Hi, we've got a firm that rents robot platforms to colleges and weekend workshops, and they want a four-wheel-drive robot chassis kit from us, about 500 a year. Students bolt it together with hex keys and spanners, drive it into table legs, and send it back for the next hire. It runs indoors on dry, dusty floors. It has to carry 5 kg of their own gear on a flat top of at least 150 x 200 mm, do 0.3 m/s on the level with that on board, and get up short ramps of 1 in 8. It should turn round in a 1.2 m aisle without shunting, and pass over things 30 mm high lying between its wheels.

For their racks and vans, keep it inside 600 mm long, 450 wide and 320 high in every position it can take, and under 10 kg without the load. They want 45 minutes of driving per charge and a full charge overnight from a 230 V socket, at around 25 W. It mustn't be able to drive off while it's charging. There must be a switch that stops all movement but leaves the electronics on. A dead drive motor has to be swappable without taking the frame apart. They already stock 125 x 60 mm wheels with a 12 mm hexagon seat and an M4 centre screw, HC-SR04 distance sensors and C13 mains cords, so use those, with the sensor looking forward.

On our side you have the usual mixed shop: machining, sheet work, welding, printing and painting in house, plus regular suppliers for castings, mouldings, extrusions, rubber, gears, springs, electronics and plating.

## Design

**What the floor asks of each corner**

I allow 7.6 kg for the chassis, so with the load it weighs (7.6 + 5) x 9.81 = 124 N, or 31 N a wheel. I don't want springs on something students assemble. A rigid frame can rock onto two diagonal wheels, though, so I size each corner for 62 N, plus a side skid at friction 0.8, 50 N.

Rolling on the level takes perhaps 6 N. A 1 in 8 ramp adds 15 N, so 21 N in all. I choose a 37 mm gear motor for each wheel, 0.235 N m at 53 rpm. Four of them pull 4 x 0.235 / 0.0625 = 15 N continuously. With the drivers limited to 1 A they reach 1.02 N m each, 65 N in all. The level is continuous duty and the ramp is a short overload.

**Turning in 1.2 m**

Skid steering needs no linkage. But to spin on the spot at friction 0.8 each tyre must push 24.7 x 167/223 = 18.5 N, 74 N in all, against 65 N at peak. It would stall on a grippy floor, so the wheels steer.

The kingpins are 334 mm apart along the body and 186 mm across. With 30° of lock at the front only, the outer tyre sweeps a circle about 1.67 m across. If the rear wheels steer the opposite way, the turn's centre moves to mid-length and the circle shrinks to about 1.0 m. Both axles steer.

Four servos could do this, but they can fall out of step. I use one large servo, 3.9 N m stalled and 1.3 N m steady. Its 22 mm crank pushes the front left steering arm, 35 mm long, through a drag link. A crossed link turns a 32 mm idler crank the other way, and that drives the rear left arm. The ratios are 22/35 in front and 22/32 x 32/35 behind, so the ends nearly match. A tie bar joins the two arms of each axle.

The tie bar is as long as the kingpins are apart, so both wheels turn alike. True geometry at this lock would want about 40° inside and 24° outside, so the tyres scrub in tight turns. I accept that for flat tie bars and arms that differ only in hand.

Lock takes up to 49.5° of servo. At that end the drag link's lever on the crank falls to 12.6 mm, so a stalled servo pushes 3.9 / 0.0126 = 310 N. That load sizes the links. At 31° of wheel angle a slot in the idler crank meets a fixed bush, so the travel doesn't end in the servo's gears.

**Frame and body**

At 500 a year, laser-cut and folded sheet needs no tool for each piece, and a bent panel can be replaced singly. A welded tube frame would be stiff, but it can't ship as a kit or be repaired piecemeal.

Each axle is a folded channel between two cross plates, with a cranked strap below. The kingpins run between channel and strap. A tray-shaped spine joins the axles, and the tub sits on top. All of these are 1 mm DC01 except the strap. The strap takes (62 x 55 + 50 x 93) / 48 = 170 N sideways at a lower kingpin, 21.5 mm below the middle of its crown. On a section 22 x 2 mm that gives 170 x 21.5 / 14.7 = 249 MPa. It is therefore 2 mm S355 in the cold-forming grade, as are the knuckles. The steering arms and flat links are 3 mm.

The tub's floor is at 136 mm, above the tyres, so the wheels can swing beneath it. The roof's flat is 184 mm long and almost as wide as the 252 mm body. Five kilograms spread over it is 0.0011 N/mm², and a 1 mm plate held at its edges then sees about 0.44 x 0.0011 x 184² = 16 MPa. The sloped ends and side flanges stiffen it.

**Pivots that survive a student's spanner**

A screw used directly as a pivot is either loose or seized. The drag links end in bought ball rod ends. Every other screw pivot gets a turned brass bush, slightly longer than its link is thick. The nut clamps the bush hard while the link turns on it with 0.06 mm of play across and 0.4 mm along, or 0.2 mm at the kingpins. Paint would creep under the clamp, so the seats are masked.

**Wheels and drives**

Each knuckle is a folded C holding the motor, with the steering arm clamped between them. With the wheel, its coupling and the arm's pin off, six M3 screws release motor and arm, and the drive slides inboard and out sideways with the axle's frame closed. Its lead unplugs at the board, under the lid. A brass coupling takes the 6 mm shaft at one end and the wheel's 12 mm hexagon at the other. The wheel's middle is 39 mm beyond the motor's boss, so 62 N bends the shaft to 62 x 39 / 21.2 = 114 MPa. A side skid more than doubles that, to 261 MPa. The gearbox's own bushes are the only wheel bearings, and I expect them to wear first.

**Power, stopping and leads**

Two sealed 12 V 1.3 Ah lead-acid batteries hang in cradles between the axles, each with its own fuse. A sealed, double-insulated charger gives 0.8 A. The C14 inlet's earth goes to a stud in the floor and on to the lid. One rocker is the master switch. The other cuts motors and servo and leaves the controller on. Relays short the motors when either is off, and while the charger is live.

The board sits on a raised deck, with two 40 mm fans moving air through the body. Each kind of lead has a plug that fits no other kind's socket. Motor leads are tied to the can and hang in a loop with 20 mm of slack, of which steering uses 10 mm.

**Putting it together**

We press in the clinch nuts and studs. The customer builds the steering on its own plate, which goes up under the spine on six screws. Then come the axles, the tub with its electrics, the end panels, tie bars, wheels and lid. The 230 V wiring must reach students fitted and earth-tested; that split of the kit is still open. The lid comes off with eight M4 screws. The steering unit drops out below once the servo is unplugged and the plate's screws and the two drag-link screws at the arms are out.

**Check against the brief**

- Size: met. With wheels straight and the aerial on it is 468 x 356 x 274 mm; at lock it stays under 530 x 400 mm, or 580 mm long with the aerial folded straight back.
- Mass: met as drawn. The parts add up to about 8.7 kg, to be weighed, which leaves 1.3 kg for the brakes and servo saver. It is 1.1 kg over my allowance, so the wheel loads worked out above rise by about 9%, which takes the strap to 271 MPa, under S355's 355.
- Load of 5 kg on a 150 x 200 mm flat: met for the roof, 16 MPa where DC01 yields at about 140, and for the axle straps. The rest of the frame has to be worked out, and so do the shafts: a skid now bends them to 285 MPa, in steel of unknown grade. The life of the gearbox bushes under it is to be tested. On a plain roof a knock could tip the gear onto someone's foot. Two 25 mm hook-and-loop straps, not among the parts yet, must therefore run over it, each held at both ends by a 16 mm bar between two slots in the roof's slope, clear of the flat. A pull of 100 N bends such a bar, 28 mm long, to 100 x 28 / 12 / 2.67 = 87 MPa.
- Speed: met at 12 V, 53 rpm on a 125 mm wheel is 0.35 m/s. Near the 10.5 V cut-out it's at most 0.32, to be tested.
- Ramp of 1 in 8: enough pull, 23 N at the heavier mass against 65 N. It exceeds the motors' continuous rating, and the 0.35 A resettable fuses may open on a long climb. To be tested; if they do, they need a higher hold current.
- Aisle: met on geometry, 1.0 m; scrub to be tested.
- Clearance: met with the tyres unloaded, 34 mm under the lower kingpin screws. Under load they may squash by 4 mm at most, to be measured.
- Running time: to be tested. At this rate about 60% of the 2.6 Ah is usable, which at 1.8 A gives 52 minutes, less the brakes' draw.
- Charging: 2.6 Ah at 0.8 A takes 3.3 hours, from a 230 V input rated 25 VA. The final top-up at 13.7 V is slow, so a full charge overnight is to be tested.
- No driving on charge: met on the level while the charger is live; on a slope it can creep, so there it's missed until it has the brakes named in the next point. A cord left in a switched-off inlet isn't sensed, so it can drive off trailing one: the inlet needs a plug sensor.
- Stop switch: met on the level for drive and steering; the fans run on. On a slope the shorted motors slow it to a creep but don't hold it, so there it's missed. The motors need spring-applied brakes that grip whenever either switch is off or the charger is live. Still open are the current they draw and whether the motors, with brakes on them, swing clear of the tie bars and slide out with the frame closed.
- Motor swap: met as drawn, open with the brakes on.
- Stock wheels, sensor and cords: met.
- Dusty floors: not shown. The fans move air through open slots, so filters must be added and tested.
- Hex keys and spanners: met. Two of the floor's nuts lie inside the frame, where a loose nut would need a 7 mm socket from below. The cross plates are all alike, so all twelve are clinch nuts in their top flanges.
- 500 a year: suits laser and press brake; not costed.

The weak spots start with the steering. There is no servo saver, so a hard knock on one tyre may put an estimated 4 to 6 N m into a servo that stalls at 3.9. Table legs are daily use here, and that need is missed. A sprung saver must go between horn and crank and yield below 3.9 N m; its room and the slack it adds have to be worked out. Steering on the spot under load should need about 1 N m at friction 0.8, and more than the steady rating on very grippy floors. The steering arm has only 1.3 mm of metal beside one motor screw, where the stress at 310 N has to be worked out. With no suspension, a wheel can lift on uneven ground, so the foot of a ramp needs trying.

**Ramps and table legs still beat it**

The model that follows has neither the motors' brakes nor the servo saver, and it also lacks the inlet's plug sensor, the roof's straps and the dust filters. All of these hold up its release.

design.py (build123d, millimetres) builds the pieces and their assembly, and ends with product, the parts list, where each made piece names the folder of its shop programs. Its other words: bodies: what moves as one, the first standing still; joins: how the copies of a body hold; joints: a tree, each at 0 in the pose drawn; flexible: thin and springy; stops: copies that meet at the end of a range; loops: pins that close a linkage; rolls: how it runs on the floor; cables: drawn only; order: each copy with the way it comes from, and how far; show: about six seconds of the product at work; along: threaded on before the wire is fixed; carries: the load of its use; yearly: how many are made in a year; spec: the ratings, loads, sizes and flows of such a product; drives: what moves each axis; tools: tool points with their payload. Part 1 of 3:

FILE: design.py
"""Four-wheel-drive, four-wheel-steer rover chassis in folded steel sheet. The front, with the sensor, lies at -y; left is +x."""
import math

from build123d import *


# Sheet and holes
SHEET, PLATE, BAR = 1, 2, 3
BEND_R = {SHEET: 1, PLATE: 2, BAR: 2.5}  # inside radius for each thickness
FORMING_GRADE = "S355MC"
SHEET_ZONE = BEND_R[SHEET] + SHEET
M2_HOLE, M3_HOLE, M4_HOLE = 2.4, 3.4, 4.5
M5_HOLE = 5.1  # close and bare, as each M5 screw is a pivot's pin
M3_CLINCH, M4_CLINCH, M4_STUD = 4.2, 5.4, 4  # holes for self-clinching nuts, standoffs and studs
LARGE_GROMMET, SMALL_GROMMET = (18, 14, 23), (16, 12, 21)  # hole, bore, flange; a motor's plug and a battery's receptacles pass the fitted grommet
COAT_ROOM = 0.2  # what the powder coat takes from an opening

# Tub
HALF_WIDTH, HALF_LENGTH = 125, 210
FLOOR_Z, FACET, WALL_TOP = 136, 28.5, 209
FLOOR_X, CREASE_Z = HALF_WIDTH - FACET, FLOOR_Z + FACET
FACET_VENT, FACET_VENT_PITCH, FACET_VENT_Y = (18, 2), 5.7, 173
FACET_HOLE_Y = 203
END_SCREW_Y, END_SCREW_Z = 201.5, 177.2
FAN_Y, FAN_Z = 138, 188.4
FAN_SIZE, FAN_DEPTH, FAN_PITCH = 40, 15, 32  # standard 40 mm fan
GRILLE_D, GRILLE_HUB, GRILLE_BAR = 34, 14, 2.6
PANEL_Z = 186  # height of the inlet, the rockers and the side grommet
INLET_Y, INLET_CUT = 17, (40, 27.5)  # IEC 60320 C14 inlet with switch
ROCKER_Y, ROCKER_CUT = (103, 141), (20, 28)
SIDE_GROMMET_Y = 173
EARTH_AT = (82, 90)  # the earth stud

# End panels
END_TOP, END_FLANGE_TOP = 208.7, 189.5
END_VENT, END_VENT_AT, END_VENT_PITCH = (28.5, 2), (77.2, 180.1), 5.7
TRIM_SLOT, TRIM_WIDTH = [(111.7, 198.8), (111.7, 167.4), (90.6, 146.3)], 1.8
SENSOR_Z, SENSOR_EYE, SENSOR_PITCH, SENSOR_HOLES = 173, 16, 26, (41, 16.5)  # HC-SR04
SENSOR_SPACER = 5
AERIAL_AT, SMA_THREAD, SMA_HOLE = (45, 196), 6.35, 6.7  # SMA bulkhead socket, 1/4-36, in the rear panel

# Lid
LIP_Z, EAVE_Z, ROOF_Z, RIDGE_Y = 209.5, 229.5, 265.5, 92
SLOPE = math.degrees(math.atan2(ROOF_Z - EAVE_Z, HALF_LENGTH - RIDGE_Y))
SLOPE_LENGTH = math.hypot(ROOF_Z - EAVE_Z, HALF_LENGTH - RIDGE_Y)
ROOF_FLANGE, ROOF_SCREW_DOWN, ROOF_SCREW_IN, ROOF_SCREW_Y = 13, 6.5, 25, 54.5
ROOF_GROMMET_X, ROOF_GROMMET_UP = 95.5, 62.5
TIE_DOWN, TIE_DOWN_X, TIE_DOWN_PITCH = (28, 4), 50, 20  # slots for 25 mm straps, in pairs with a bar of the sheet between them
LID_EDGE_Z, LID_CORNER_Z, LID_CORNER_Y = 204, 183, 171
LID_SCREW_Y, LID_SCREW_Z = (-198, -66, 66, 198), 200
LID_VENT, LID_VENT_PITCH, LID_VENTS_AT = (2, 19), 5.5, [(-147, 224), (149.4, 220.2)]
LID_EARTH_AT = (-HALF_WIDTH, 30, 258.5)  # the lid's earth stud, in a side flange of the roof

# Axles
AXLE_Y, KINGPIN_X, AXLE_GAP = 167, 93, 30
PLATE_TOP_X, PLATE_X, PLATE_KNEE_Z = 95, 109.5, 106.5
ARCH_X, KEEL_X, KEEL_Z = 48.5, 27, 69
WINDOW_Z, WINDOW_X = (106, 121), (33, 45, 93, 85)
TOP_FLANGE, FLOOR_SCREW_OUT, FLOOR_SCREW_X = 19, 12, (-80, 0, 80)
CHANNEL_Z, CHANNEL_TOP, CHANNEL_X = 95, 106, 107
PLATE_EDGE_Z = CHANNEL_Z + 0.5  # the knuckles swing under this edge, wherever the frame's screws settle in their holes
CHANNEL_SCREW_X, CHANNEL_SCREW_Z = 79.5, 101
SPINE_SCREW_X, SPINE_SCREW_Z = 44, 102.5
STRAP_WIDTH, STRAP_FOOT_Z, STRAP_CROWN_Z = 22, 41, 65.5
STRAP_X = (28, 51, 105)  # crown, knee, tip
STRAP_SCREW_X, STRAP_SCREW_Z = 20, 74.7
MOTOR_LEAD_X = 30

# Pivots: a bush is clamped on bare metal by its screw, drawn to 2.5 N m, and the link turns on it
PIVOT_D, PIVOT_PLAY, BUSH_FLANGE_D, BUSH_FLANGE, END_PLAY = 8, 0.06, 12, 1, 0.4
RELIEF_D, RELIEF_WIDTH = 7.7, 0.5  # groove at the sleeve's root, so that the link's square-edged eye lies flat on the flange

# Knuckles, measured from the kingpin, +x outboard
KNUCKLE_WIDTH, KNUCKLE_WEB, KNUCKLE_TAIL, MOTOR_SEAT_R = 30, 13, 11, 19.5
KNUCKLE_Z = (STRAP_FOOT_Z + PLATE + BUSH_FLANGE + END_PLAY / 2, CHANNEL_Z - BUSH_FLANGE)
ARM_LENGTH, ARM_Z, ARM_SIDE, ARM_EYE = 35, 63.5, 24, 7  # the arm is 3 thick, not 2, to bear the stalled servo
WHEEL_R, WHEEL_OUT = 62.5, 55
GEARBOX_D, GEARBOX_L, CAN_D, CAN_L, SHAFT_OFF = 37, 21, 31, 22.5, 7  # 37 mm gear motor
SHAFT_D, SHAFT_FLAT, SHAFT_L, BOSS_D, BOSS_L, MOTOR_RING = 6, 5.5, 21, 12, 6, 31
MOTOR_FACE, MOTOR_Z, TERMINAL_R = KNUCKLE_WEB - BAR, WHEEL_R + SHAFT_OFF, 13
HEX_AF, HEX_L, COUPLING_D, COUPLING_L, COUPLING_AT = 12, 6, 11, 30, 19  # 12 mm wheel hexagon
COUPLING_NOSE, COUPLING_BODY_D, COUPLING_THREAD, M4_CORE, SET_SCREW_AT = 5.5, 11.9, 12, 3.3, 8.5
COUPLING_BORE_L = MOTOR_FACE + SHAFT_L - COUPLING_AT  # the shaft's end stops on the bore's floor
TIE, TIE_HEAD = (2.5, 1), (5, 4.7, 3.6)  # width and thickness of a cable tie, and its head
MOTOR_TIE_AT, MOTOR_TIE_TURN = 10.5, 45  # from the can's tail, and where the leads lie under it

# Wheels: stock 125 x 60 crawler wheels, measured from their middle plane, +z outboard
RIM_R, RIM_BORE_R, RIM_HALF, BEAD_Z = 26.5, 24.3, 23, 19.5
HUB_FLOOR = COUPLING_AT + COUPLING_L - WHEEL_OUT
HUB_WEB, HEX_DEPTH, SPOKES, SPOKE_DEPTH = 3, 5.5, 5, 5
DISH = [(5, -1), (15, 14), (25, 20.3)]
DISH_UNDERSIDE = [(r, z - SPOKE_DEPTH) for r, z in DISH]
HUB_R, LEAF_AT, LEAF, FORK_AT, STUD_HOLE_AT = 9, 21, (11, 6.7), 18, 9.6
CARCASS_R, CARCASS_HALF, TYRE_WALL, TYRE_HALF = 58.5, 28.5, 2.2, 30
SIDEWALL_R, SHOULDER = (39, 51), [(55.2, 26.8), (57.2, 23.7), (58.2, 22.4), (CARCASS_R, 21)]
PITCHES = 18
INNER_LUG = [(1.7, -4.5), (7.2, 0.4), (13.8, -6.1), (16, -3.9), (7.5, 5.9), (1.7, 1.1)]
SHOULDER_LUG = [(10.3, -1.6), (12.7, -4.3), (17.2, -0.3), (20.7, -2.7), (31, -2.7), (31, 2.6), (21.5, 2.6), (17.4, 4.6), (12.6, 0.4)]
LUG_TURN = (2.4, -9.6)
LINER_D, LINER_BORE, LINER_WIDTH = 2 * (CARCASS_R - TYRE_WALL), 55, 34

# Spine and steering linkage
SPINE_X, SPINE_Y, SPINE_Z, SPINE_TOP = 65, AXLE_Y - AXLE_GAP / 2 - SHEET, 95, 110
BALL_D, BALL_WIDTH, ROD_END_L, ROD_END_THREAD, THIN_NUT = 11.1, 8, 25, 11, 2.5
CRANK_Y, CRANK_Z = 87, ARM_Z + BAR + BALL_WIDTH + THIN_NUT
SERVO_ARM, IDLER_ARM = 22, 32  # the wheels turn about 0.6 degree for each degree of the servo, from lock to lock
CRANK_SKEW = math.degrees(math.asin((SERVO_ARM + IDLER_ARM) / (2 * CRANK_Y)))  # sets the cross link square to both cranks
SERVO_PINS, IDLER_PINS = (-121, 180 - CRANK_SKEW), (107, -CRANK_SKEW)  # headings of the drag link's and the cross link's pin, wheels straight
STOP_R, STOP_HEADING, STOP_SLOT, STOP_RIM = 22, -90, 8.6, 5  # a fixed bush in a slot of the idler crank ends the steering's travel
SERVO_CASE, SERVO_AXIS_IN, SERVO_EARS, SERVO_HOLES = (30, 66), 16.5, 83, (17.8, 75)
SERVO_MID = SERVO_CASE[1] / 2 - SERVO_AXIS_IN
HORN_R, HORN_RING, HORN_BOSS_D, CRANK_HUB_R = 14, 10, 6.8, 15
STEERING_PLATE, STEERING_PLATE_Z, PLATE_HOLES = (64, 232), SPINE_Z - BAR, (50, 105)
POST_D, POST_L = 18, STEERING_PLATE_Z - CRANK_Z - PLATE - END_PLAY / 2
STEERING_SHAFT_L, STEERING_THREAD = 74, 15  # the rod ends are screwed on until the wheels stand straight
CROSS_LENGTH = round(2 * CRANK_Y * math.cos(math.radians(CRANK_SKEW)), 1)
LINK_EYE, CROSS_SHANK = 7, 8
STEER, LOCK, STOP = 20, 30, 31

# Batteries and electrics
BATTERY, BATTERY_X, BATTERY_PLAY = (43, 97, 52), 90, 0.8
CRADLE_Z, CRADLE_Y, CRADLE_LIP, CRADLE_FLANGE = 67, BATTERY[1] / 2 + BATTERY_PLAY + SHEET, 10, 18
CRADLE_SCREW_X, CRADLE_SCREW_Y = (76, 88), 60
BATTERY_TAB_AT = (13, 41, 3.6)
BATTERY_LEAD_X, BATTERY_PAD_AT, SERVO_LEAD_Y = 81, (85, 21), -123
DECK_X, DECK_Y, DECK_Z, DECK_FOOT = 55, 120, 150, 15
DECK_SCREW_X, DECK_SCREW_Y = 64, 75
BOARD, BOARD_T, BOARD_Y, BOARD_HOLES, STANDOFF_L = (100, 144), 1.6, -44, (90, 134), 8
BOARD_Z, BOARD_R, BOARD_SCREW_HOLE = DECK_Z + STANDOFF_L, 3, 3.2
CHARGER, CHARGER_Y = (84, 45, 30), 97  # leaves 45 mm for the controller's USB plug
CHARGER_LUGS, CHARGER_LUG = [(47, -14), (-47, 14)], 2
VH, XH, PH = 3.96, 2.5, 2  # pitches of the JST series
# Sockets on the board: poles, pitch, and x, y and turn of each. Each kind of lead has a plug that fits no other kind's socket
HEADERS = {"Power": (2, VH, {"left battery": (12, 64, 0), "right battery": (-2, 64, 0)}),
           "Switch": (6, VH, {"switches": (42, 19, 90)}),
           "Servo": (3, VH, {"servo": (-43, -1, 90)}),
           "Motor": (2, XH, {"rear right motor": (-30, -66, 0), "front right motor": (-10, -66, 0), "front left motor": (10, -66, 0), "rear left motor": (30, -66, 0)}),
           "Charger": (3, XH, {"charger": (30, 64, 0)}),
           "Signal": (4, XH, {"sensor": (-44, 49, 90)}),
           "Fan": (2, PH, {"left fan": (30, 5, -90), "right fan": (21, 5, -90)}),
           "Radio": (4, PH, {"radio": (-44, 29, 90)})}
FAN_SOCKETS = HEADERS["Fan"][2]
PIN, PIN_HOLE, PIN_TAIL = {VH: 1.14, XH: 0.64, PH: 0.5}, {VH: 1.7, XH: 0.95, PH: 0.75}, 3.4
FUSE_AT, FUSE_PINS = (23, 44.3), (9.92, 3.4)  # holder for a mini blade fuse
RADIO_AT = (-43, 51)
HOLDER, HOLDER_Y, HOLDER_TAB, HOLDER_WIRE_Z = (11, 26, 26), -37, 10, 12  # in-line fuse holder of each battery
MAINS_TIE_AT = (68, 30, PANEL_Z)
MOTOR_WIRE, POWER_WIRE, MAINS_WIRE, EARTH_WIRE, FINE_WIRE, COAX = 1.6, 2.4, 2.4, 2.2, 1.2, 1.8  # 0.35, 1.3, 0.5 (double-insulated), 0.75 and 0.2 mm2, and RG178

X, Y, Z = Vector(1, 0, 0), Vector(0, 1, 0), Vector(0, 0, 1)
UP, DOWN = (Align.CENTER, Align.CENTER, Align.MIN), (Align.CENTER, Align.CENTER, Align.MAX)
BOTH = (1, -1)


def polar(length, degrees):
    return Vector(length, 0, 0).rotate(Axis.Z, degrees)


def mirrored(half):
    """The points of one half of an outline, followed by their mirror images."""
    return [*half, *[(-x, y) for x, y in reversed(half)]]


def bent(plane, points, thickness):
    """Section of a sheet that is bent at each inner point. The points lie on one face, the metal to their left."""
    lefts = [Z.cross(Vector(b) - Vector(a)).normalized() for a, b in zip(points, points[1:])]
    middle = [Vector(p) + (a + b) * (thickness / 2 / (1 + a.dot(b))) for p, a, b in zip(points, [lefts[0], *lefts], [*lefts, lefts[-1]])]
    with BuildSketch(plane) as section:
        with BuildLine():
            FilletPolyline(*middle, radius=BEND_R[thickness] + thickness / 2)
        trace(line_width=thickness)
    return section.sketch


def flange(a, b, outward, toward, length, thickness=SHEET):
    """A square flange and its bend. Its outside corner runs from a to b; it leaves the sheet's edge outward, then turns toward."""
    a, b = Vector(a), Vector(b)
    section = bent(Plane(a, outward, outward.cross(toward)), [(-BEND_R[thickness] - thickness - 0.5, 0), (0, 0), (0, length)], thickness)
    with BuildPart() as leg:
        extrude(section, (b - a).length, dir=(b - a).normalized())
    return leg.part


def rounded(points, radius):
    """An outline through points with its corners rounded; a point may name its own radius, 0 for a sharp corner."""
    with BuildSketch() as outline:
        Polygon(*[p[:2] for p in points], align=None)
        for p in points:
            if r := p[2] if len(p) > 2 else radius:
                fillet(outline.vertices().sort_by_distance((*p[:2], 0))[0], r)
    face = outline.sketch.face()
    return face if face.normal_at().Z > 0 else -face


def seat(point, way):
    """A place whose z axis points the given way."""
    return Location(Plane(point, Y if abs(way.X) > 0.9 else X, way))


def behind(place, grip):
    """The place of the nut for a screw that passes through grip."""
    return place * Pos(0, 0, -grip) * Rot(180, 0, 0)


SIDES = [Rot(0, 0, 0), Rot(0, 0, 180)]  # the right side is the left one turned round; likewise the rear and the front
FACET_PLANE = Plane((HALF_WIDTH - FACET / 2, 0, FLOOR_Z + FACET / 2), Y, X - Z)
SLOPE_PLANE = Plane((0, -HALF_LENGTH, EAVE_Z), X, Z.rotate(Axis.X, SLOPE))
ROOF_SCREWS = [(side * y, z) for side in BOTH for y, z in [
    *[tuple(SLOPE_PLANE.from_local_coords((0, up, -ROOF_SCREW_DOWN)))[1:] for up in (ROOF_SCREW_IN, SLOPE_LENGTH - ROOF_SCREW_IN)], (-ROOF_SCREW_Y, ROOF_Z - ROOF_SCREW_DOWN)]]
FLOOR_SCREW_Y = (AXLE_Y + AXLE_GAP / 2 + FLOOR_SCREW_OUT, AXLE_Y - AXLE_GAP / 2 - FLOOR_SCREW_OUT)
CRADLE_SCREWS = [(sx * x, sy * CRADLE_SCREW_Y) for sx in BOTH for sy in BOTH for x in CRADLE_SCREW_X]
DECK_SCREWS = [(sx * DECK_SCREW_X, sy * DECK_SCREW_Y) for sx in BOTH for sy in BOTH]
FLOOR_GROMMETS = [*[(sx * MOTOR_LEAD_X, sy * AXLE_Y) for sx in BOTH for sy in BOTH], *[(sx * BATTERY_LEAD_X, 0) for sx in BOTH]]
MOTOR_HOLES = [(p.X, MOTOR_Z + p.Y) for p in (polar(MOTOR_RING / 2, 60 * k) for k in range(6))]


# ---------------------------------------------------------------- body

def make_tub():
    with BuildPart() as tub:
        section = bent(Plane.XZ, mirrored([(-HALF_WIDTH, WALL_TOP), (-HALF_WIDTH, CREASE_Z), (-FLOOR_X, FLOOR_Z)]), SHEET)
        extrude(section, HALF_LENGTH, dir=Y, both=True)
        with BuildSketch(Plane.XY.offset(FLOOR_Z)):  # floor holes
            with Locations(*[(x, side * y) for x in FLOOR_SCREW_X for y in FLOOR_SCREW_Y for side in BOTH], *CRADLE_SCREWS, *DECK_SCREWS):
                Circle(M4_HOLE / 2)
            with Locations(EARTH_AT):
                Circle(M4_STUD / 2)
            with Locations(*FLOOR_GROMMETS):
                Circle(SMALL_GROMMET[0] / 2)
            with Locations(*[side * Pos(BATTERY_LEAD_X + HOLDER_TAB, HOLDER_Y) for side in SIDES]):
                Circle(M3_CLINCH / 2)
            with Locations((0, SERVO_LEAD_Y)):
                Circle(LARGE_GROMMET[0] / 2)
        extrude(amount=SHEET, mode=Mode.SUBTRACT)
        with BuildSketch(*[Plane(side * FACET_PLANE.location) for side in SIDES]):
            with GridLocations(FACET_VENT_Y, FACET_VENT_PITCH, 3, 5):
                Rectangle(*FACET_VENT)
            with GridLocations(2 * FACET_HOLE_Y, 0, 2, 1):
                Circle(M3_HOLE / 2)
        extrude(amount=-SHEET, mode=Mode.SUBTRACT)
        with BuildSketch(*[Plane(side * Plane.YZ.offset(HALF_WIDTH).location) for side in SIDES]):
            with Locations((-FAN_Y, FAN_Z)):
                Circle(GRILLE_D / 2)
                Circle(GRILLE_HUB / 2, mode=Mode.SUBTRACT)
                for turn in (45, -45):
                    Rectangle(FAN_SIZE, GRILLE_BAR, rotation=turn, mode=Mode.SUBTRACT)
                with GridLocations(FAN_PITCH, FAN_PITCH, 2, 2):
                    Circle(M3_HOLE / 2)
            with Locations(*[(y, LID_SCREW_Z) for y in LID_SCREW_Y]):
                Circle(M4_CLINCH / 2)
            with Locations(*[(side * END_SCREW_Y, END_SCREW_Z) for side in BOTH]):
                Circle(M4_HOLE / 2)
            with Locations((SIDE_GROMMET_Y, PANEL_Z)):
                Circle(LARGE_GROMMET[0] / 2)
        extrude(amount=-SHEET, mode=Mode.SUBTRACT)
        with BuildSketch(Plane.YZ.offset(HALF_WIDTH)):
            with Locations((INLET_Y, PANEL_Z)):
                RectangleRounded(*[size + COAT_ROOM for size in INLET_CUT], 1)
            with Locations(*[(y, PANEL_Z) for y in ROCKER_Y]):
                Rectangle(*[size + COAT_ROOM for size in ROCKER_CUT])
        extrude(amount=-SHEET, mode=Mode.SUBTRACT)
    return tub.part


def end_panel(sensor):
    """A panel at the front end, whose five flanges lie against the inside of the tub."""
    face, zone, lean = -HALF_LENGTH, SHEET_ZONE, math.tan(math.radians(22.5))

    def corners(inset):
        return [(FLOOR_X - inset * lean, FLOOR_Z + inset), (HALF_WIDTH - inset, CREASE_Z + inset * lean)]

    (foot_x, foot_z), (side_x, side_z) = corners(SHEET)
    relief, gap = 2.2, 2.4
    with BuildPart() as panel:
        with BuildSketch(Plane.XZ.offset(HALF_LENGTH)):
            add(rounded(mirrored([*corners(SHEET + zone), (side_x - zone, END_FLANGE_TOP), (side_x - zone - 1.5, END_FLANGE_TOP), (side_x - zone - 1.5, END_FLANGE_TOP + 1.6),
                                  (side_x - 0.2, END_FLANGE_TOP + 1.6), (side_x - 0.2, END_TOP)]), 0))
            with Locations(*mirrored(corners(SHEET + zone))):
                Circle(relief - 1, mode=Mode.SUBTRACT)
            with Locations(*mirrored([END_VENT_AT])):
                with GridLocations(0, END_VENT_PITCH, 1, 4):
                    Rectangle(*END_VENT, mode=Mode.SUBTRACT)
            for side in BOTH:
                add(trim_slot(side), mode=Mode.SUBTRACT)
            if sensor:
                with Locations((0, SENSOR_Z)):
                    with GridLocations(SENSOR_PITCH, 0, 2, 1):
                        Circle(SENSOR_EYE / 2 + 0.4, mode=Mode.SUBTRACT)
                    with GridLocations(*SENSOR_HOLES, 2, 2):
                        Circle(M2_HOLE / 2, mode=Mode.SUBTRACT)
            else:
                with Locations(AERIAL_AT):
                    Circle(SMA_HOLE / 2, mode=Mode.SUBTRACT)
        extrude(amount=-SHEET)
        add(flange((gap - foot_x, face, foot_z), (foot_x - gap, face, foot_z), -Z, Y, 22))
        for side in BOTH:
            up = (X * side + Z).normalized()
            add(flange(Vector(side * foot_x, face, foot_z) + up * gap, Vector(side * side_x, face, side_z) - up * gap, (X * side - Z).normalized(), Y, 13))
            add(flange((side * side_x, face, side_z + gap), (side * side_x, face, END_FLANGE_TOP), X * side, Y, 17))
        with Locations(*[seat((x, -FLOOR_SCREW_Y[0], foot_z), -Z) for x in FLOOR_SCREW_X]):
            Hole(M4_HOLE / 2, SHEET)
        with Locations(*[seat((side * side_x, -END_SCREW_Y, END_SCREW_Z), X * side) for side in BOTH]):
            Hole(M4_CLINCH / 2, SHEET)
        with Locations(*[turn * FACET_PLANE.location * Pos(-side * FACET_HOLE_Y, 0, -SHEET) for turn, side in zip(SIDES, BOTH)]):
            Hole(M3_HOLE / 2, SHEET + 0.1)
    return panel.part


def trim_slot(side):
    """The narrow slot that follows an end panel's edge."""
    (x0, z0), (x1, z1), (x2, z2) = TRIM_SLOT
    half, skew = TRIM_WIDTH / 2, TRIM_WIDTH / 2 * math.tan(math.radians(22.5))
    points = [(x0 + half, z0), (x1 + half, z1 - skew), (x2 + half + skew, z2), (x2 - half - skew, z2), (x1 - half, z1 + skew), (x0 - half, z0)]
    return rounded([(side * x, z) for x, z in points], 0)


def make_front_panel():
    return end_panel(sensor=True)


def make_rear_panel():
    return end_panel(sensor=False)


def make_roof():
    flat, gap = HALF_WIDTH - SHEET_ZONE, 3
    with BuildPart() as roof:
        section = bent(Plane.YZ, mirrored([(HALF_LENGTH, LIP_Z), (HALF_LENGTH, EAVE_Z), (RIDGE_Y, ROOF_Z)]), SHEET)
        extrude(section, flat, dir=X, both=True)
        with BuildSketch(*[Plane(end * Plane.XZ.offset(HALF_LENGTH).location) for end in SIDES]):  # the lips cover the edges of the lid sides
            with Locations((0, LIP_Z)):
                Rectangle(2 * (HALF_WIDTH + SHEET), EAVE_Z - LIP_Z - 2.5, align=(Align.CENTER, Align.MIN))
        extrude(amount=-SHEET)
        for side in BOTH:  # side flanges
            add(flange((side * HALF_WIDTH, gap - RIDGE_Y, ROOF_Z), (side * HALF_WIDTH, RIDGE_Y - gap, ROOF_Z), X * side, -Z, ROOF_FLANGE))
            for end in SIDES:
                slope = Plane(end * SLOPE_PLANE.location)
                a, b = (slope.from_local_coords((side * HALF_WIDTH, up)) for up in (2 * gap, SLOPE_LENGTH - gap))
                add(flange(a, b, slope.x_dir * side, -slope.z_dir, ROOF_FLANGE))
        with Locations(*[seat((side * HALF_WIDTH, y, z), X * side) for side in BOTH for y, z in ROOF_SCREWS]):
            Hole(M3_CLINCH / 2, SHEET + 0.1)
        with Locations(seat(LID_EARTH_AT, X)):
            Hole(M4_STUD / 2, SHEET + 0.1)
        with Locations(*ROOF_GROMMET_PLACES):  # a pair in each slope
            Hole(LARGE_GROMMET[0] / 2, SHEET + 0.1)
        with BuildSketch(*[Plane(end * SLOPE_PLANE.location) for end in SIDES]):  # the load's straps
            with Locations((0, ROOF_GROMMET_UP)):
                with GridLocations(2 * TIE_DOWN_X, TIE_DOWN_PITCH, 2, 2):
                    RectangleRounded(*TIE_DOWN, 1.5)
        extrude(amount=-SHEET - 0.1, mode=Mode.SUBTRACT)
    return roof.part


def make_lid_side():
    end, notch = HALF_LENGTH - SHEET - 0.5, FAN_SIZE / 2 - 0.5
    tabs = [p for y in LID_SCREW_Y[1:3] for p in ((y - 11, LID_EDGE_Z, 4), (y, LID_EDGE_Z - 20, 7.5), (y + 11, LID_EDGE_Z, 4))]
    with BuildPart() as side:
        with BuildSketch(Plane.YZ.offset(HALF_WIDTH)):
            add(rounded([(-end, LID_CORNER_Z - 2, 1.5), (-LID_CORNER_Y, LID_EDGE_Z), (-FAN_Y - notch, LID_EDGE_Z), (-FAN_Y - notch, LID_EDGE_Z + 4), (notch - FAN_Y, LID_EDGE_Z + 4),
                         (notch - FAN_Y, LID_EDGE_Z), *tabs, (LID_CORNER_Y, LID_EDGE_Z), (end, LID_CORNER_Z - 2, 1.5),
                         (end, EAVE_Z), (RIDGE_Y, ROOF_Z - 0.3), (-RIDGE_Y, ROOF_Z - 0.3), (-end, EAVE_Z)], 0.8))
            with Locations(*LID_VENTS_AT):
                with GridLocations(LID_VENT_PITCH, 0, 8, 1):
                    Rectangle(*LID_VENT, mode=Mode.SUBTRACT)
            with Locations(*[(y, LID_SCREW_Z) for y in LID_SCREW_Y]):
                Circle(M4_HOLE / 2, mode=Mode.SUBTRACT)
            with Locations(*ROOF_SCREWS):
                Circle(M3_HOLE / 2, mode=Mode.SUBTRACT)
        extrude(amount=SHEET)
    return side.part


def make_deck():
    floor = FLOOR_Z + SHEET
    with BuildPart() as deck:
        section = bent(Plane.XZ, mirrored([(-DECK_X - DECK_FOOT, floor), (SHEET - DECK_X, floor), (SHEET - DECK_X, DECK_Z)]), SHEET)
        extrude(section, DECK_Y, dir=Y, both=True)
        with Locations(*[(x, y, floor + SHEET) for x, y in DECK_SCREWS]):
            Hole(M4_HOLE / 2, SHEET)
        with BuildSketch(Plane.XY.offset(DECK_Z)):
            with Locations((0, BOARD_Y)):
                with GridLocations(*BOARD_HOLES, 2, 2):
                    Circle(M3_CLINCH / 2)
                with GridLocations(0, 56, 1, 2):  # air reaches the board from below
                    RectangleRounded(70, 44, 6)
            with Locations((0, CHARGER_Y)):
                with Locations(*CHARGER_LUGS):
                    Circle(M3_CLINCH / 2)
        extrude(amount=SHEET, mode=Mode.SUBTRACT)
    return deck.part


def make_battery_cradle():
    inner, outer = (BATTERY_X + side * (BATTERY[0] / 2 + BATTERY_PLAY + SHEET) for side in (-1, 1))  # outsides of the lips
    zone, wall, top = SHEET_ZONE, CRADLE_Y, FLOOR_Z - SHEET
    with BuildPart() as cradle:
        section = bent(Plane.YZ.offset(inner + zone), mirrored([(-wall - CRADLE_FLANGE, top), (-wall, top), (-wall, CRADLE_Z)]), SHEET)
        extrude(section, outer - inner - 2 * zone, dir=X)
        with BuildSketch(Plane.XZ):
            Polygon((outer - zone, CRADLE_Z + CRADLE_LIP), (outer, CRADLE_Z + CRADLE_LIP), (outer, FLOOR_Z), (PLATE_TOP_X, FLOOR_Z), (PLATE_TOP_X, FLOOR_Z - zone), align=None)
            with Locations((83, 122)):
                Circle(4)
        extrude(amount=wall + CRADLE_FLANGE, both=True, mode=Mode.SUBTRACT)
        for x, way in ((inner, -X), (outer, X)):
            add(flange((x, zone + 1 - wall, CRADLE_Z), (x, wall - zone - 1, CRADLE_Z), way, Z, CRADLE_LIP))
        fillet(cradle.edges().filter_by(Axis.X).filter_by(lambda e: abs(e.center().Z - CRADLE_Z - CRADLE_LIP) < 0.01), 3)
        with Locations(*[(x, y, FLOOR_Z) for x, y in CRADLE_SCREWS if x > 0]):
            Hole(M4_HOLE / 2, SHEET)
    return cradle.part


# ---------------------------------------------------------------- axles

def make_cross_plate():
    zone, (low, high), (middle, inner, foot, head) = SHEET_ZONE, WINDOW_Z, WINDOW_X
    half = [(KEEL_X, KEEL_Z, 2), (ARCH_X, PLATE_EDGE_Z, 1), (PLATE_X, PLATE_EDGE_Z, 3), (PLATE_X, PLATE_KNEE_Z, 3), (PLATE_TOP_X, FLOOR_Z - zone, 0)]
    with BuildSketch() as windows:
        with Locations((0, (low + high) / 2)):
            Rectangle(2 * middle, high - low)
        for side in BOTH:
            add(rounded([(side * inner, low), (side * foot, low), (side * head, high), (side * inner, high)], 0))
        chamfer(windows.vertices(), 2.5)
    with BuildPart() as plate:
        with BuildSketch(Plane.XZ):
            add(rounded([*half, *[(-x, z, r) for x, z, r in reversed(half)]], 0))
            add(windows.sketch, mode=Mode.SUBTRACT)
            with Locations((0, CHANNEL_SCREW_Z), *mirrored([(CHANNEL_SCREW_X, CHANNEL_SCREW_Z), (SPINE_SCREW_X, SPINE_SCREW_Z), (STRAP_SCREW_X, STRAP_SCREW_Z)])):
                Circle(M4_HOLE / 2, mode=Mode.SUBTRACT)
        extrude(amount=SHEET)
        section = bent(Plane.YZ, [(0, FLOOR_Z - zone - 0.01), (0, FLOOR_Z), (-TOP_FLANGE, FLOOR_Z)], SHEET)
        extrude(section, PLATE_TOP_X, dir=X, both=True)
        with Locations(*[(x, -FLOOR_SCREW_OUT, FLOOR_Z) for x in FLOOR_SCREW_X]):
            Hole(M4_CLINCH / 2, SHEET)
    return plate.part


def make_kingpin_channel():
    with BuildPart() as channel:
        extrude(bent(Plane.YZ, mirrored([(-AXLE_GAP / 2, CHANNEL_TOP), (-AXLE_GAP / 2, CHANNEL_Z)]), SHEET), CHANNEL_X, dir=X, both=True)
        with BuildSketch(Plane.XY.offset(CHANNEL_Z)):
            with GridLocations(2 * KINGPIN_X, 0, 2, 1):
                Circle(M5_HOLE / 2)
            with GridLocations(2 * MOTOR_LEAD_X, 0, 2, 1):
                Circle(SMALL_GROMMET[0] / 2)
        extrude(amount=SHEET, mode=Mode.SUBTRACT)
        with BuildSketch(Plane.XZ):
            with Locations((0, CHANNEL_SCREW_Z), *mirrored([(CHANNEL_SCREW_X, CHANNEL_SCREW_Z), (SPINE_SCREW_X, SPINE_SCREW_Z)])):
                Circle(M4_HOLE / 2)
        extrude(amount=AXLE_GAP, both=True, mode=Mode.SUBTRACT)
    return channel.part


def make_axle_strap():
    crown, knee, tip = STRAP_X
    with BuildPart() as strap:
        section = bent(Plane.XZ, mirrored([(-tip, STRAP_FOOT_Z), (-knee, STRAP_FOOT_Z), (-crown, STRAP_CROWN_Z)]), PLATE)
        extrude(section, STRAP_WIDTH / 2, dir=Y, both=True)
        chamfer(strap.edges().filter_by(Axis.Z).filter_by(lambda e: abs(e.center().X) > tip - 0.01), 3)
        for side in BOTH:
            add(flange((2 - crown, side * AXLE_GAP / 2, STRAP_CROWN_Z), (crown - 2, side * AXLE_GAP / 2, STRAP_CROWN_Z), Y * side, Z, 16, PLATE))
        with Locations(*[(side * KINGPIN_X, 0, STRAP_FOOT_Z + PLATE) for side in BOTH]):
            Hole(M5_HOLE / 2, PLATE)
        with BuildSketch(Plane.XZ):
            with Locations(*mirrored([(STRAP_SCREW_X, STRAP_SCREW_Z)])):
                Circle(M4_CLINCH / 2)
        extrude(amount=AXLE_GAP, both=True, mode=Mode.SUBTRACT)
    return strap.part


def motor_face_holes():
    """The boss and the six screws of a 37 mm gear motor."""
    with BuildSketch(Plane.YZ.offset(MOTOR_FACE)) as holes:
        with Locations((0, WHEEL_R)):
            Circle((BOSS_D + 0.3 + COAT_ROOM) / 2)
        with Locations(*MOTOR_HOLES):
            Circle(M3_HOLE / 2)
    return holes.sketch


def make_knuckle():
    (low, high), back = KNUCKLE_Z, KNUCKLE_WEB + PLATE
    with BuildPart() as knuckle:
        section = bent(Plane.XZ, [(-KNUCKLE_TAIL, low), (back, low), (back, high), (-KNUCKLE_TAIL, high)], PLATE)
        extrude(section, KNUCKLE_WIDTH / 2, dir=Y, both=True)
        chamfer(knuckle.edges().filter_by(Axis.Z).group_by(Axis.X)[0], 8)
        with Locations(seat((KNUCKLE_WEB, 0, MOTOR_Z), X)):
            Cylinder(MOTOR_SEAT_R, PLATE, align=UP)
        extrude(motor_face_holes(), BAR + PLATE, mode=Mode.SUBTRACT)
        with Locations((0, 0, high)):
            Hole(PIVOT_D / 2)
    return knuckle.part


def make_steering_arm():
    """Clamped between motor and knuckle; its ear turns inboard, then out to the steering pin."""
    zone = BEND_R[BAR] + BAR
    high, edge = MOTOR_Z + GEARBOX_D / 2, ARM_SIDE - zone
    with BuildPart() as arm:
        with BuildSketch(Plane.YZ.offset(MOTOR_FACE)):
            with Locations((0, MOTOR_Z)):
                Circle(MOTOR_SEAT_R)
                Rectangle(2 * MOTOR_SEAT_R, GEARBOX_D, mode=Mode.INTERSECT)
            with Locations((edge, ARM_Z + zone)):
                Rectangle(zone, GEARBOX_D, align=Align.MIN, mode=Mode.SUBTRACT)
                Rectangle(edge, high - ARM_Z - zone, align=(Align.MAX, Align.MIN))
            with Locations((edge, ARM_Z + zone)):  # below the ear the disc ends where the bend starts
                Rectangle(zone, GEARBOX_D, align=(Align.MIN, Align.MAX), mode=Mode.SUBTRACT)
        extrude(amount=BAR)
        add(flange((KNUCKLE_WEB, ARM_SIDE, ARM_Z + zone), (KNUCKLE_WEB, ARM_SIDE, high), Y, -X, KNUCKLE_WEB + ARM_EYE, BAR))
        fillet(arm.edges().filter_by(Axis.Y).group_by(Axis.X)[0].sort_by(Axis.Z)[-1], 4)
        add(flange((-ARM_EYE, ARM_SIDE - BAR, ARM_Z), (ARM_EYE, ARM_SIDE - BAR, ARM_Z), -Z, Y, ARM_LENGTH - ARM_SIDE + BAR, BAR))
        with Locations((0, ARM_LENGTH, ARM_Z)):
            Cylinder(ARM_EYE, BAR, align=UP)
            Hole(M5_HOLE / 2, BAR)
        extrude(motor_face_holes(), BAR, mode=Mode.SUBTRACT)
    return arm.part


def make_mirrored_steering_arm():
    with BuildPart() as arm:
        mirror(make_steering_arm(), about=Plane.XZ)
    return arm.part


def make_tie_bar():
    """As long as the kingpins are apart, so both wheels turn alike. Hollowed on the axle's side, where the tails of motors up to 50 long swing."""
    half = [(30, -4), (36, 4.5), (63, 4.5), (KINGPIN_X - 2, -LINK_EYE + 0.5), (KINGPIN_X, 0), (KINGPIN_X + 1, LINK_EYE - 0.5), (63, 14), (30, 14), (24, 6)]
    with BuildPart() as bar:
        with BuildSketch():
            add(rounded(mirrored(half), 0))
            with GridLocations(2 * KINGPIN_X, 0, 2, 1):
                Circle(LINK_EYE)
                Circle(PIVOT_D / 2, mode=Mode.SUBTRACT)
        extrude(amount=BAR)
    return bar.part


# ---------------------------------------------------------------- steering

def make_spine():
    zone, rise = SHEET_ZONE, SPINE_TOP - SPINE_Z
    with BuildPart() as spine:
        with BuildSketch(Plane.XY.offset(SPINE_Z)):
            Rectangle(2 * (SPINE_X - zone), 2 * (SPINE_Y - zone))
            with GridLocations(2 * (SPINE_X - zone), 2 * (SPINE_Y - zone), 2, 2):
                Circle(1.2, mode=Mode.SUBTRACT)
            with Locations((0, SERVO_MID - CRANK_Y)):  # the servo and the nuts of idler and stop rise through the floor
                RectangleRounded(SERVO_CASE[0] + 2, SERVO_EARS + 2, 2, mode=Mode.SUBTRACT)
            with Locations((IDLER_AT + STOP_AT) / 2):
                SlotCenterToCenter(STOP_R, POST_D, rotation=STOP_HEADING, mode=Mode.SUBTRACT)
            with GridLocations(*PLATE_HOLES, 2, 3):
                Circle(M4_CLINCH / 2, mode=Mode.SUBTRACT)
            with Locations((0, 42)):
                RectangleRounded(80, 54, 8, mode=Mode.SUBTRACT)
        extrude(amount=SHEET)
        for side in BOTH:
            add(flange((side * SPINE_X, zone + 1.5 - SPINE_Y, SPINE_Z), (side * SPINE_X, SPINE_Y - zone - 1.5, SPINE_Z), X * side, Z, rise))
            add(flange((zone + 1.5 - SPINE_X, side * SPINE_Y, SPINE_Z), (SPINE_X - zone - 1.5, side * SPINE_Y, SPINE_Z), Y * side, Z, rise))
        fillet(spine.edges().group_by(Axis.Z)[-1].filter_by(lambda e: e.length < 2 * SHEET), 4)
        with BuildSketch(Plane.XZ):
            with Locations(*mirrored([(SPINE_SCREW_X, SPINE_SCREW_Z)])):
                Circle(M4_CLINCH / 2)
        extrude(amount=SPINE_Y, both=True, mode=Mode.SUBTRACT)
    return spine.part


def make_steering_plate():
    """Carries servo, idler and stop, and drops from under the spine with them."""
    with BuildPart() as plate:
        with BuildSketch():
            RectangleRounded(*STEERING_PLATE, 5)
            with Locations((0, SERVO_MID - CRANK_Y)):
                RectangleRounded(SERVO_CASE[0] + 0.6, SERVO_CASE[1] + 0.6, 1.5, mode=Mode.SUBTRACT)
                with GridLocations(*SERVO_HOLES, 2, 2):
                    Circle(M4_HOLE / 2, mode=Mode.SUBTRACT)
            with Locations(IDLER_AT, STOP_AT):
                Circle(M5_HOLE / 2, mode=Mode.SUBTRACT)
            with GridLocations(*PLATE_HOLES, 2, 3):
                Circle(M4_HOLE / 2, mode=Mode.SUBTRACT)
        extrude(amount=BAR)
    return plate.part


def crank_outline(arm, pins):
    """A hub, and an arm to the pin at each heading."""
    with BuildSketch() as outline:
        Circle(CRANK_HUB_R)
        for angle in pins:
            with Locations(polar(arm / 2, angle)):
                SlotCenterToCenter(arm, 2 * LINK_EYE, rotation=angle)
        with Locations(*[polar(arm, angle) for angle in pins]):
            Circle(M5_HOLE / 2, mode=Mode.SUBTRACT)
    return outline.sketch


def make_crank():  # on the servo's horn
    with BuildPart() as crank:
        with BuildSketch():
            add(crank_outline(SERVO_ARM, SERVO_PINS))
            with Locations(*HORN_HOLES):
                Circle(M3_HOLE / 2, mode=Mode.SUBTRACT)
            Circle(HORN_BOSS_D / 2 + COAT_ROOM, mode=Mode.SUBTRACT)
        extrude(amount=PLATE)
    return crank.part


def make_idler_crank():
    """The ends of its slot meet the stop's bush."""
    play = math.degrees((STOP_SLOT - PIVOT_D + PIVOT_PLAY) / 2 / STOP_R)
    first, last = (STOP_HEADING - linkage(side * STOP)[1] - side * play for side in (-1, 1))
    track = CenterArc((0, 0), STOP_R, first, last - first)
    with BuildPart() as crank:
        with BuildSketch():
            add(crank_outline(IDLER_ARM, IDLER_PINS))
            SlotArc(track, STOP_SLOT + 2 * STOP_RIM)
            SlotArc(track, STOP_SLOT, mode=Mode.SUBTRACT)
            Circle(PIVOT_D / 2, mode=Mode.SUBTRACT)
        extrude(amount=PLATE)
    return crank.part


def make_cross_link():
    with BuildPart() as link:
        with BuildSketch() as outline:
            Rectangle(CROSS_LENGTH, CROSS_SHANK)
            with GridLocations(CROSS_LENGTH, 0, 2, 1):
                Circle(LINK_EYE)
            fillet(outline.edges().filter_by(GeomType.LINE).vertices(), LINK_EYE)
            with GridLocations(CROSS_LENGTH, 0, 2, 1):
                Circle(PIVOT_D / 2, mode=Mode.SUBTRACT)
        extrude(amount=BAR)
    return link.part


def bush(thickness):
    """The flange lies below z = 0; the sleeve is a little longer than the link is thick."""
    with BuildPart() as sleeve:
        Cylinder(BUSH_FLANGE_D / 2, BUSH_FLANGE, align=DOWN)
        Cylinder(RELIEF_D / 2, RELIEF_WIDTH, align=UP)
        with Locations((0, 0, RELIEF_WIDTH)):
            Cylinder((PIVOT_D - PIVOT_PLAY) / 2, thickness + END_PLAY - RELIEF_WIDTH, align=UP)
        chamfer(sleeve.edges().group_by(Axis.Z)[-1], 0.2)
        Hole(M5_HOLE / 2)
    return sleeve.part


def make_pivot_bush():
    return bush(PLATE)


def make_link_bush():
    return bush(BAR)


def make_idler_post():
    with BuildPart() as post:
        Cylinder(POST_D / 2, POST_L, align=UP)
        chamfer(post.edges().filter_by(GeomType.CIRCLE), 0.5)
        Hole(M5_HOLE / 2)
    return post.part


def make_steering_shaft():
    """M5 at both ends."""
    with BuildPart() as shaft:
        Cylinder(2.5, STEERING_SHAFT_L, align=UP)
        chamfer(shaft.edges().filter_by(GeomType.CIRCLE), 0.6)
    return shaft.part


# ---------------------------------------------------------------- wheels

def make_hex_coupling():
    with BuildPart() as coupling:
        Cylinder(COUPLING_D / 2, COUPLING_L - HEX_L, align=UP)
        chamfer(coupling.edges().group_by(Axis.Z)[0], 0.5)
        with Locations((0, 0, COUPLING_NOSE)):
            Cylinder(COUPLING_BODY_D / 2, COUPLING_L - HEX_L - COUPLING_NOSE, align=UP)
        with BuildSketch(Plane.XY.offset(COUPLING_L - HEX_L)):
            RegularPolygon(HEX_AF / 2, 6, major_radius=False)
        extrude(amount=HEX_L)
        with BuildSketch(Plane.XZ):  # lead-in of the hexagon
            Polygon((HEX_AF / 2, COUPLING_L), (HEX_AF / 2 + 1, COUPLING_L - 1), (HEX_AF / 2 + 1, COUPLING_L), align=None)
        revolve(axis=Axis.Z, mode=Mode.SUBTRACT)
        with BuildSketch(Plane.XZ):  # bore for the motor's shaft, M4 thread for the wheel's screw
            bore, core, run_out = SHAFT_D / 2 + 0.01, M4_CORE / 2, COUPLING_L - COUPLING_THREAD
            Polygon((0, 0), (bore + 0.4, 0), (bore, 0.4), (bore, COUPLING_BORE_L), (core, COUPLING_BORE_L), (core, run_out), (2, run_out), (2, COUPLING_L), (0, COUPLING_L), align=None)
        revolve(axis=Axis.Z, mode=Mode.SUBTRACT)
        with Locations(seat((0, 0, SET_SCREW_AT), Y)):  # M4 set screw
            Cylinder(2, COUPLING_D, align=UP, mode=Mode.SUBTRACT)
    return coupling.part


def make_rim():
    mouth, reach, seat_r = HUB_FLOOR - HEX_DEPTH, DISH[-1][0] + 1, RIM_R - 0.03
    with BuildPart() as windows:  # a leaf between two spokes, a triangle in each fork
        for z, draft in ((mouth, 0), (RIM_HALF, 0.45)):
            with BuildSketch(Plane.XY.offset(z).rotated((0, 0, 180 / SPOKES))):
                with Locations((LEAF_AT, 0)):
                    Ellipse(LEAF[0] + draft - 0.3, LEAF[1] + draft - 0.3)
        loft()
        with BuildSketch(Plane.XY.offset(mouth)):
            Polygon((FORK_AT + 0.4, 0), (reach, -5.2), (reach, 5.2), align=None)
        extrude(amount=RIM_HALF - mouth, dir=Z, taper=-0.7)
    with BuildPart() as rim:
        with BuildSketch(Plane.XZ) as dish:  # the dished plate of the spokes
            with BuildLine():
                ThreePointArc(*DISH)
                ThreePointArc(*DISH_UNDERSIDE)
                Line(DISH[0], DISH_UNDERSIDE[0])
                Line(DISH[-1], DISH_UNDERSIDE[-1])
            make_face()
            root = RIM_BORE_R + 0.2  # the spokes are rounded into the barrel
            Polygon((root, 12), (root + 0.8, 12), (root + 0.8, RIM_HALF - 0.6), (root, RIM_HALF - 0.6), align=None)
            fillet([dish.vertices().sort_by_distance((root, z - 0.2, 0))[0] for _, z in (DISH[-1], DISH_UNDERSIDE[-1])], 1.2)
        revolve(axis=Axis.Z)
        with PolarLocations(0, SPOKES):
            add(windows.part, mode=Mode.SUBTRACT)
        with BuildSketch(Plane.XZ):  # barrel: a seat for each bead beside a raised band
            Polygon((RIM_BORE_R + 0.5, -RIM_HALF), (seat_r, -RIM_HALF), (seat_r, -BEAD_Z), (RIM_R + 0.7, -BEAD_Z), (RIM_R + 1, 0), (RIM_R + 0.7, BEAD_Z), (seat_r, BEAD_Z),
                    (seat_r, RIM_HALF + 0.5), (RIM_BORE_R + 1.1, RIM_HALF + 0.5), (RIM_BORE_R + 1.1, RIM_HALF - 0.3), (RIM_BORE_R + 0.1, RIM_HALF - 0.3), (RIM_BORE_R, DISH_UNDERSIDE[-1][1] - 0.2), align=None)
            add(rounded([(2.1, mouth), (HUB_R - 0.2, mouth), (HUB_R, 3.5), (5.9, -1), (5.8, 5.5), (4.7, 5.5), (4.5, HUB_FLOOR + HUB_WEB, 0.6), (2.1, HUB_FLOOR + HUB_WEB)], 0))  # hub
        revolve(axis=Axis.Z)
        with BuildSketch(Plane.XY.offset(HUB_FLOOR)):  # seat of the 12 mm wheel hexagon
            RegularPolygon(HEX_AF / 2 + 0.05, 6, major_radius=False)
        extrude(amount=-HEX_DEPTH, taper=-0.6, mode=Mode.SUBTRACT)
        with PolarLocations(STUD_HOLE_AT, SPOKES):
            Hole(1.3)
    return rim.part


def tyre_section(outside):
    """Section of the carcass with its hollow filled, or of the hollow alone."""
    wall = 0 if outside else TYRE_WALL
    crown, side, (bulge, shoulder) = CARCASS_R - wall, CARCASS_HALF - wall, SIDEWALL_R
    bead = (RIM_R + 2.2, RIM_HALF) if outside else (RIM_R + 3.6, BEAD_Z)
    with BuildSketch(Plane.XZ) as section:
        with BuildLine():
            if outside:
                Line((crown, 0), SHOULDER[3])
                ThreePointArc(*SHOULDER[1:])
                ThreePointArc((shoulder, side), *SHOULDER[:2])
                Line((shoulder, side), (bulge, side))
            else:
                FilletPolyline((crown, 0), (crown, side), (bulge, side), radius=11)
            TangentArc((bulge, side), bead, tangent=(-1, 0))
            Polyline(bead, (RIM_R, bead[1]), (RIM_R, 0), (crown, 0))
        make_face()
        mirror(about=Plane.XZ)
    return section.sketch


def tread():
    """The lugs round the crown and the pads on both sidewalls."""
    bulge, shoulder = SIDEWALL_R
    with BuildPart() as envelope:
        Cylinder(WHEEL_R, 2 * CARCASS_HALF + 0.6)
        fillet(envelope.edges().filter_by(GeomType.CIRCLE), 10)
    with BuildPart() as lugs:
        for side in BOTH:
            for outline, turn in zip((INNER_LUG, SHOULDER_LUG), LUG_TURN):
                out = polar(1, -side * turn + 90)
                with BuildSketch(Plane(out * (shoulder + 0.3), Z * side, out)):
                    add(rounded(outline, 0))
                extrude(amount=WHEEL_R - shoulder + 1)
        add(envelope.part, mode=Mode.INTERSECT)
    low, high = bulge + 0.5, shoulder - 0.7
    with BuildPart() as pads:
        with BuildSketch(*[Plane((0, 0, side * (CARCASS_HALF - 1)), X, Z * side) for side in BOTH]):
            add(rounded([(low, -3.2), (high, -4.4), (high, 4.4), (low, 3.2)], 0))
            with Locations(Rot(0, 0, 360 / PITCHES)):
                add(rounded([(low, -4.6), (high, -6), (high, -2.2), (46, -2), (46, 2), (high, 2.2), (high, 6), (low, 4.6), (low, 1.6), (43.4, 1.8), (43.4, -1.8), (low, -1.6)], 0))
        extrude(amount=1 + TYRE_HALF - CARCASS_HALF)
    return [*[Rot(0, 0, 360 / PITCHES * k) * s for k in range(PITCHES) for s in lugs.solids()], *[Rot(0, 0, 720 / PITCHES * k) * s for k in range(PITCHES // 2) for s in pads.solids()]]


def make_tyre():
    with BuildPart() as tyre:
        revolve(tyre_section(outside=True), Axis.Z)
        add(tread())
        revolve(tyre_section(outside=False), Axis.Z, mode=Mode.SUBTRACT)
    return tyre.part


def make_tyre_liner():
    with BuildPart() as liner:
        Cylinder(LINER_D / 2, LINER_WIDTH)
        Hole(LINER_BORE / 2)
    return liner.part


def make_control_board():
    with BuildPart() as board:
        with BuildSketch():
            RectangleRounded(*BOARD, BOARD_R)
            with GridLocations(*BOARD_HOLES, 2, 2):
                Circle(BOARD_SCREW_HOLE / 2, mode=Mode.SUBTRACT)
            for poles, pitch, places in HEADERS.values():
                with Locations(*[Pos(x, y) * Rot(0, 0, turn) for x, y, turn in places.values()]):
                    with GridLocations(pitch, 0, poles, 1):
                        Circle(PIN_HOLE[pitch] / 2, mode=Mode.SUBTRACT)
            with Locations(FUSE_AT):
                with GridLocations(*FUSE_PINS, 2, 2):
                    Circle(0.89, mode=Mode.SUBTRACT)
        extrude(amount=BOARD_T)
    return board.part


ROOF_GROMMET_PLACES = [end * SLOPE_PLANE.location * Pos(side * ROOF_GROMMET_X, ROOF_GROMMET_UP) for end in SIDES for side in BOTH]


# ---------------------------------------------------------------- bought units

TAIL = -GEARBOX_L - CAN_L
MOTOR_THREADS = [(y, z - WHEEL_R) for y, z in MOTOR_HOLES]
SERVO_Z = (86, 134)  # gear cover and floor of the case, which hangs output down
SERVO_EAR, SERVO_LEAD_Z = 4, 123
INLET_DEPTH, INLET_PINS, INLET_SWITCH, INLET_TABS = 24, [(-7, -7.8), (7, -7.8), (0, -11.8)], 10.5, [(-5, 12), (5, 12)]
ROCKER_DEPTH, ROCKER_THROW, ROCKER_POLE = 17, 9, 5  # each pole is a row of three tabs, the common one in the middle
SMALL_TAB, LARGE_TAB, PUSH_ON_REACH = (0.8, 4.8, 6.2), (0.8, 6.3, 8), 11  # push-on tabs, DIN 46244
CHARGER_GLAND, CHARGER_GLAND_AT = (10, 4), (7, 18)  # moulded sleeves of the mains lead, at +x, and of the output
RADIO = (16, 37, 6)
SMA_LENGTH, SMA_TAIL, SMA_NUT, AERIAL_ELBOW, AERIAL_L = 9, 11, 2, 23, 78
RING_T, RING_REACH, RING_BARREL_Z = 0.8, 17, 2
PIN_RISE, KEY_IN = 2.4, 0.6  # a pin's rise is in pitches; a plug has a key at each end

def make_gear_motor():
    with BuildPart() as motor:
        with Locations((0, SHAFT_OFF, -GEARBOX_L)):
            Cylinder(CAN_D / 2, CAN_L, align=DOWN)
            fillet(motor.edges().group_by(Axis.Z)[0], 1)
            Cylinder(GEARBOX_D / 2, GEARBOX_L, align=UP)
        with Locations((0, SHAFT_OFF, TAIL)):
            Cylinder(10.5, 0.6, align=DOWN)  # brush cap, with the rotor's bearing and the end of its shaft
            Cylinder(2, 1.4, align=DOWN)
            Cylinder(1, 2.4, align=DOWN)
            with Locations((0, 0, 5)):  # notches by which the can is crimped on the cap
                with GridLocations(0, CAN_D, 1, 2):
                    Box(6, 1.6, 4, mode=Mode.SUBTRACT)
            with GridLocations(0, 2 * TERMINAL_R, 1, 2):
                Box(3, 0.6, 4, align=DOWN)
        with BuildSketch(Plane.XY.offset(TAIL)):  # seam between can and cap
            with Locations((0, SHAFT_OFF)):
                Circle(CAN_D / 2 - 1.2)
                Circle(CAN_D / 2 - 1.6, mode=Mode.SUBTRACT)
        extrude(amount=0.4, mode=Mode.SUBTRACT)
        with BuildSketch(Plane.XY.offset(1.5 - GEARBOX_L)):  # seam of the gearbox's back plate
            with Locations((0, SHAFT_OFF)):
                Circle(GEARBOX_D / 2)
                Circle(GEARBOX_D / 2 - 0.3, mode=Mode.SUBTRACT)
        extrude(amount=0.4, mode=Mode.SUBTRACT)
        Cylinder(BOSS_D / 2, BOSS_L, align=UP)
        Hole(SHAFT_D / 2 + 0.03, BOSS_L)
        with Locations(*MOTOR_THREADS):
            Hole(1.5, 5)
    return motor.part


def make_motor_shaft():
    with BuildPart() as shaft:
        with Locations((0, 0, SHAFT_L)):
            Cylinder(SHAFT_D / 2, SHAFT_L + BOSS_L - 0.1, align=DOWN)
        chamfer(shaft.edges().group_by(Axis.Z)[-1], 0.4)
        with Locations((0, SHAFT_FLAT, SHAFT_L)):
            Box(SHAFT_D, SHAFT_D, 12, align=DOWN, mode=Mode.SUBTRACT)
    return shaft.part


def make_servo():
    low, high = SERVO_Z
    with BuildPart() as servo:
        with BuildSketch(Plane.XY.offset(low)):
            with Locations((0, SERVO_MID)):
                RectangleRounded(*SERVO_CASE, 1.5)
        extrude(amount=high - low)
        with BuildSketch(Plane.XY.offset(SPINE_Z)):
            with Locations((0, SERVO_MID)):
                RectangleRounded(SERVO_CASE[0], SERVO_EARS, 2.4)
                with GridLocations(*SERVO_HOLES, 2, 2):
                    Circle(M4_HOLE / 2, mode=Mode.SUBTRACT)
        extrude(amount=SERVO_EAR)
        with Locations((0, 0, low)):
            Cylinder(9, 2, align=DOWN)
            Hole(4.05, 5)
    return servo.part


def make_servo_output():  # the splined shaft with its disc horn
    face = CRANK_Z + PLATE
    with BuildPart() as output:
        with Locations((0, 0, face)):
            Cylinder(HORN_R, 4, align=UP)
            Cylinder(6.5, SERVO_Z[0] - 2.5 - face, align=UP)
            Cylinder(4, SERVO_Z[0] + 4.9 - face, align=UP)
            Cylinder(HORN_BOSS_D / 2, PLATE, align=DOWN)  # head of the horn's screw, which centres the crank
            with Locations(*HORN_HOLES):
                Hole(1.5, 4)
    return output.part


def make_rod_end():
    """The ball's middle is the origin; the shank runs along +x."""
    with BuildPart() as eye:
        with BuildSketch(Plane.XZ):  # the eye is a slice of a ball
            Circle(7.4)
            Rectangle(7.4, 6.4, align=(Align.MIN, Align.CENTER), mode=Mode.INTERSECT)
        revolve(axis=Axis.Z)
        with BuildSketch(Plane.YZ):
            Circle(2.8)
        extrude(amount=11)
        with BuildSketch(Plane.YZ.offset(11)):
            RegularPolygon(4, 6, major_radius=False)
        extrude(amount=ROD_END_L - 11)
        with BuildSketch():  # the hexagon tapers to the neck
            Polygon((11, 2.8), (13, 4.8), (11, 4.8), align=None)
        revolve(axis=Axis.X, mode=Mode.SUBTRACT)
        with Locations(seat((ROD_END_L, 0, 0), X)):
            Hole(2.5, ROD_END_THREAD + 1)
        Sphere(BALL_D / 2 + 0.03, mode=Mode.SUBTRACT)
    return eye.part


def make_rod_end_ball():
    with BuildPart() as ball:
        Sphere(BALL_D / 2)
        Box(BALL_D + 1, BALL_D + 1, BALL_WIDTH, mode=Mode.INTERSECT)
        Hole(2.52)
    return ball.part


def make_battery():
    with BuildPart() as battery:
        Box(*BATTERY, align=UP)
        fillet(battery.edges(), 1.5)
        with BuildSketch(Plane.XY.offset(BATTERY[2] - 12)):  # seam of the sealed lid
            Rectangle(BATTERY[0], BATTERY[1])
            RectangleRounded(BATTERY[0] - 0.6, BATTERY[1] - 0.6, 1.2, mode=Mode.SUBTRACT)
        extrude(amount=0.4, mode=Mode.SUBTRACT)
        (x, y, z), (thick, wide, long) = BATTERY_TAB_AT, SMALL_TAB
        for side in BOTH:
            with Locations((x, side * (y + thick / 2), BATTERY[2])):
                Box(wide, thick, z + thick / 2, align=UP)
            with Locations((x, side * (y - long / 2), BATTERY[2] + z)):
                Box(wide, long, thick)
    return battery.part


def make_battery_pad():  # drawn squeezed from 25
    with BuildPart() as pad:
        Box(24, 22, FLOOR_Z - CRADLE_Z - SHEET - BATTERY[2], align=DOWN)
    return pad.part


def make_fan():
    """The struts lie at z = 0, against the wall."""
    with BuildPart() as frame:
        with BuildSketch():
            RectangleRounded(FAN_SIZE, FAN_SIZE, 3.5)
            Circle(18.7, mode=Mode.SUBTRACT)
            with GridLocations(FAN_PITCH, FAN_PITCH, 2, 2):
                Circle(M3_HOLE / 2, mode=Mode.SUBTRACT)
        extrude(amount=FAN_DEPTH)
        with BuildSketch():
            Circle(10)
            for turn in (45, -45):
                Rectangle(38.5, 2.4, rotation=turn)
        extrude(amount=2.5)
        Cylinder(3, 9, align=UP)  # bearing tube
    return frame.part


def make_fan_rotor():
    low, high = 2.9, FAN_DEPTH - 0.5
    with BuildPart() as blade:
        with BuildSketch(Plane.YZ.offset(8.5)):
            with Locations((0, (low + high) / 2)):
                Rectangle(13, 0.9, rotation=50)
        with BuildSketch(Plane.YZ.offset(19)):
            with Locations((0, (low + high) / 2)):
                Rectangle(17, 0.9, rotation=36)
        loft()
        Cylinder(18.1, 2 * FAN_DEPTH, mode=Mode.INTERSECT)
    with BuildPart() as rotor:
        with Locations((0, 0, low)):
            Cylinder(10, high - low, align=UP)
        with PolarLocations(0, 7):
            add(blade.part)
        Cylinder(3.05, 9.1, align=UP, mode=Mode.SUBTRACT)
    return rotor.part


def snap_wedges(half, width):
    """Wedges at both ends of a body that spring out behind the wall."""
    with BuildPart() as wedges:
        with BuildSketch(Plane.XZ):
            Polygon((half - 0.5, -SHEET - 0.1), (half - 0.5, -SHEET - 8), (half + 0.7, -SHEET - 0.1), align=None)
            mirror(about=Plane.YZ)
        extrude(amount=width / 2, both=True)
    return wedges.part
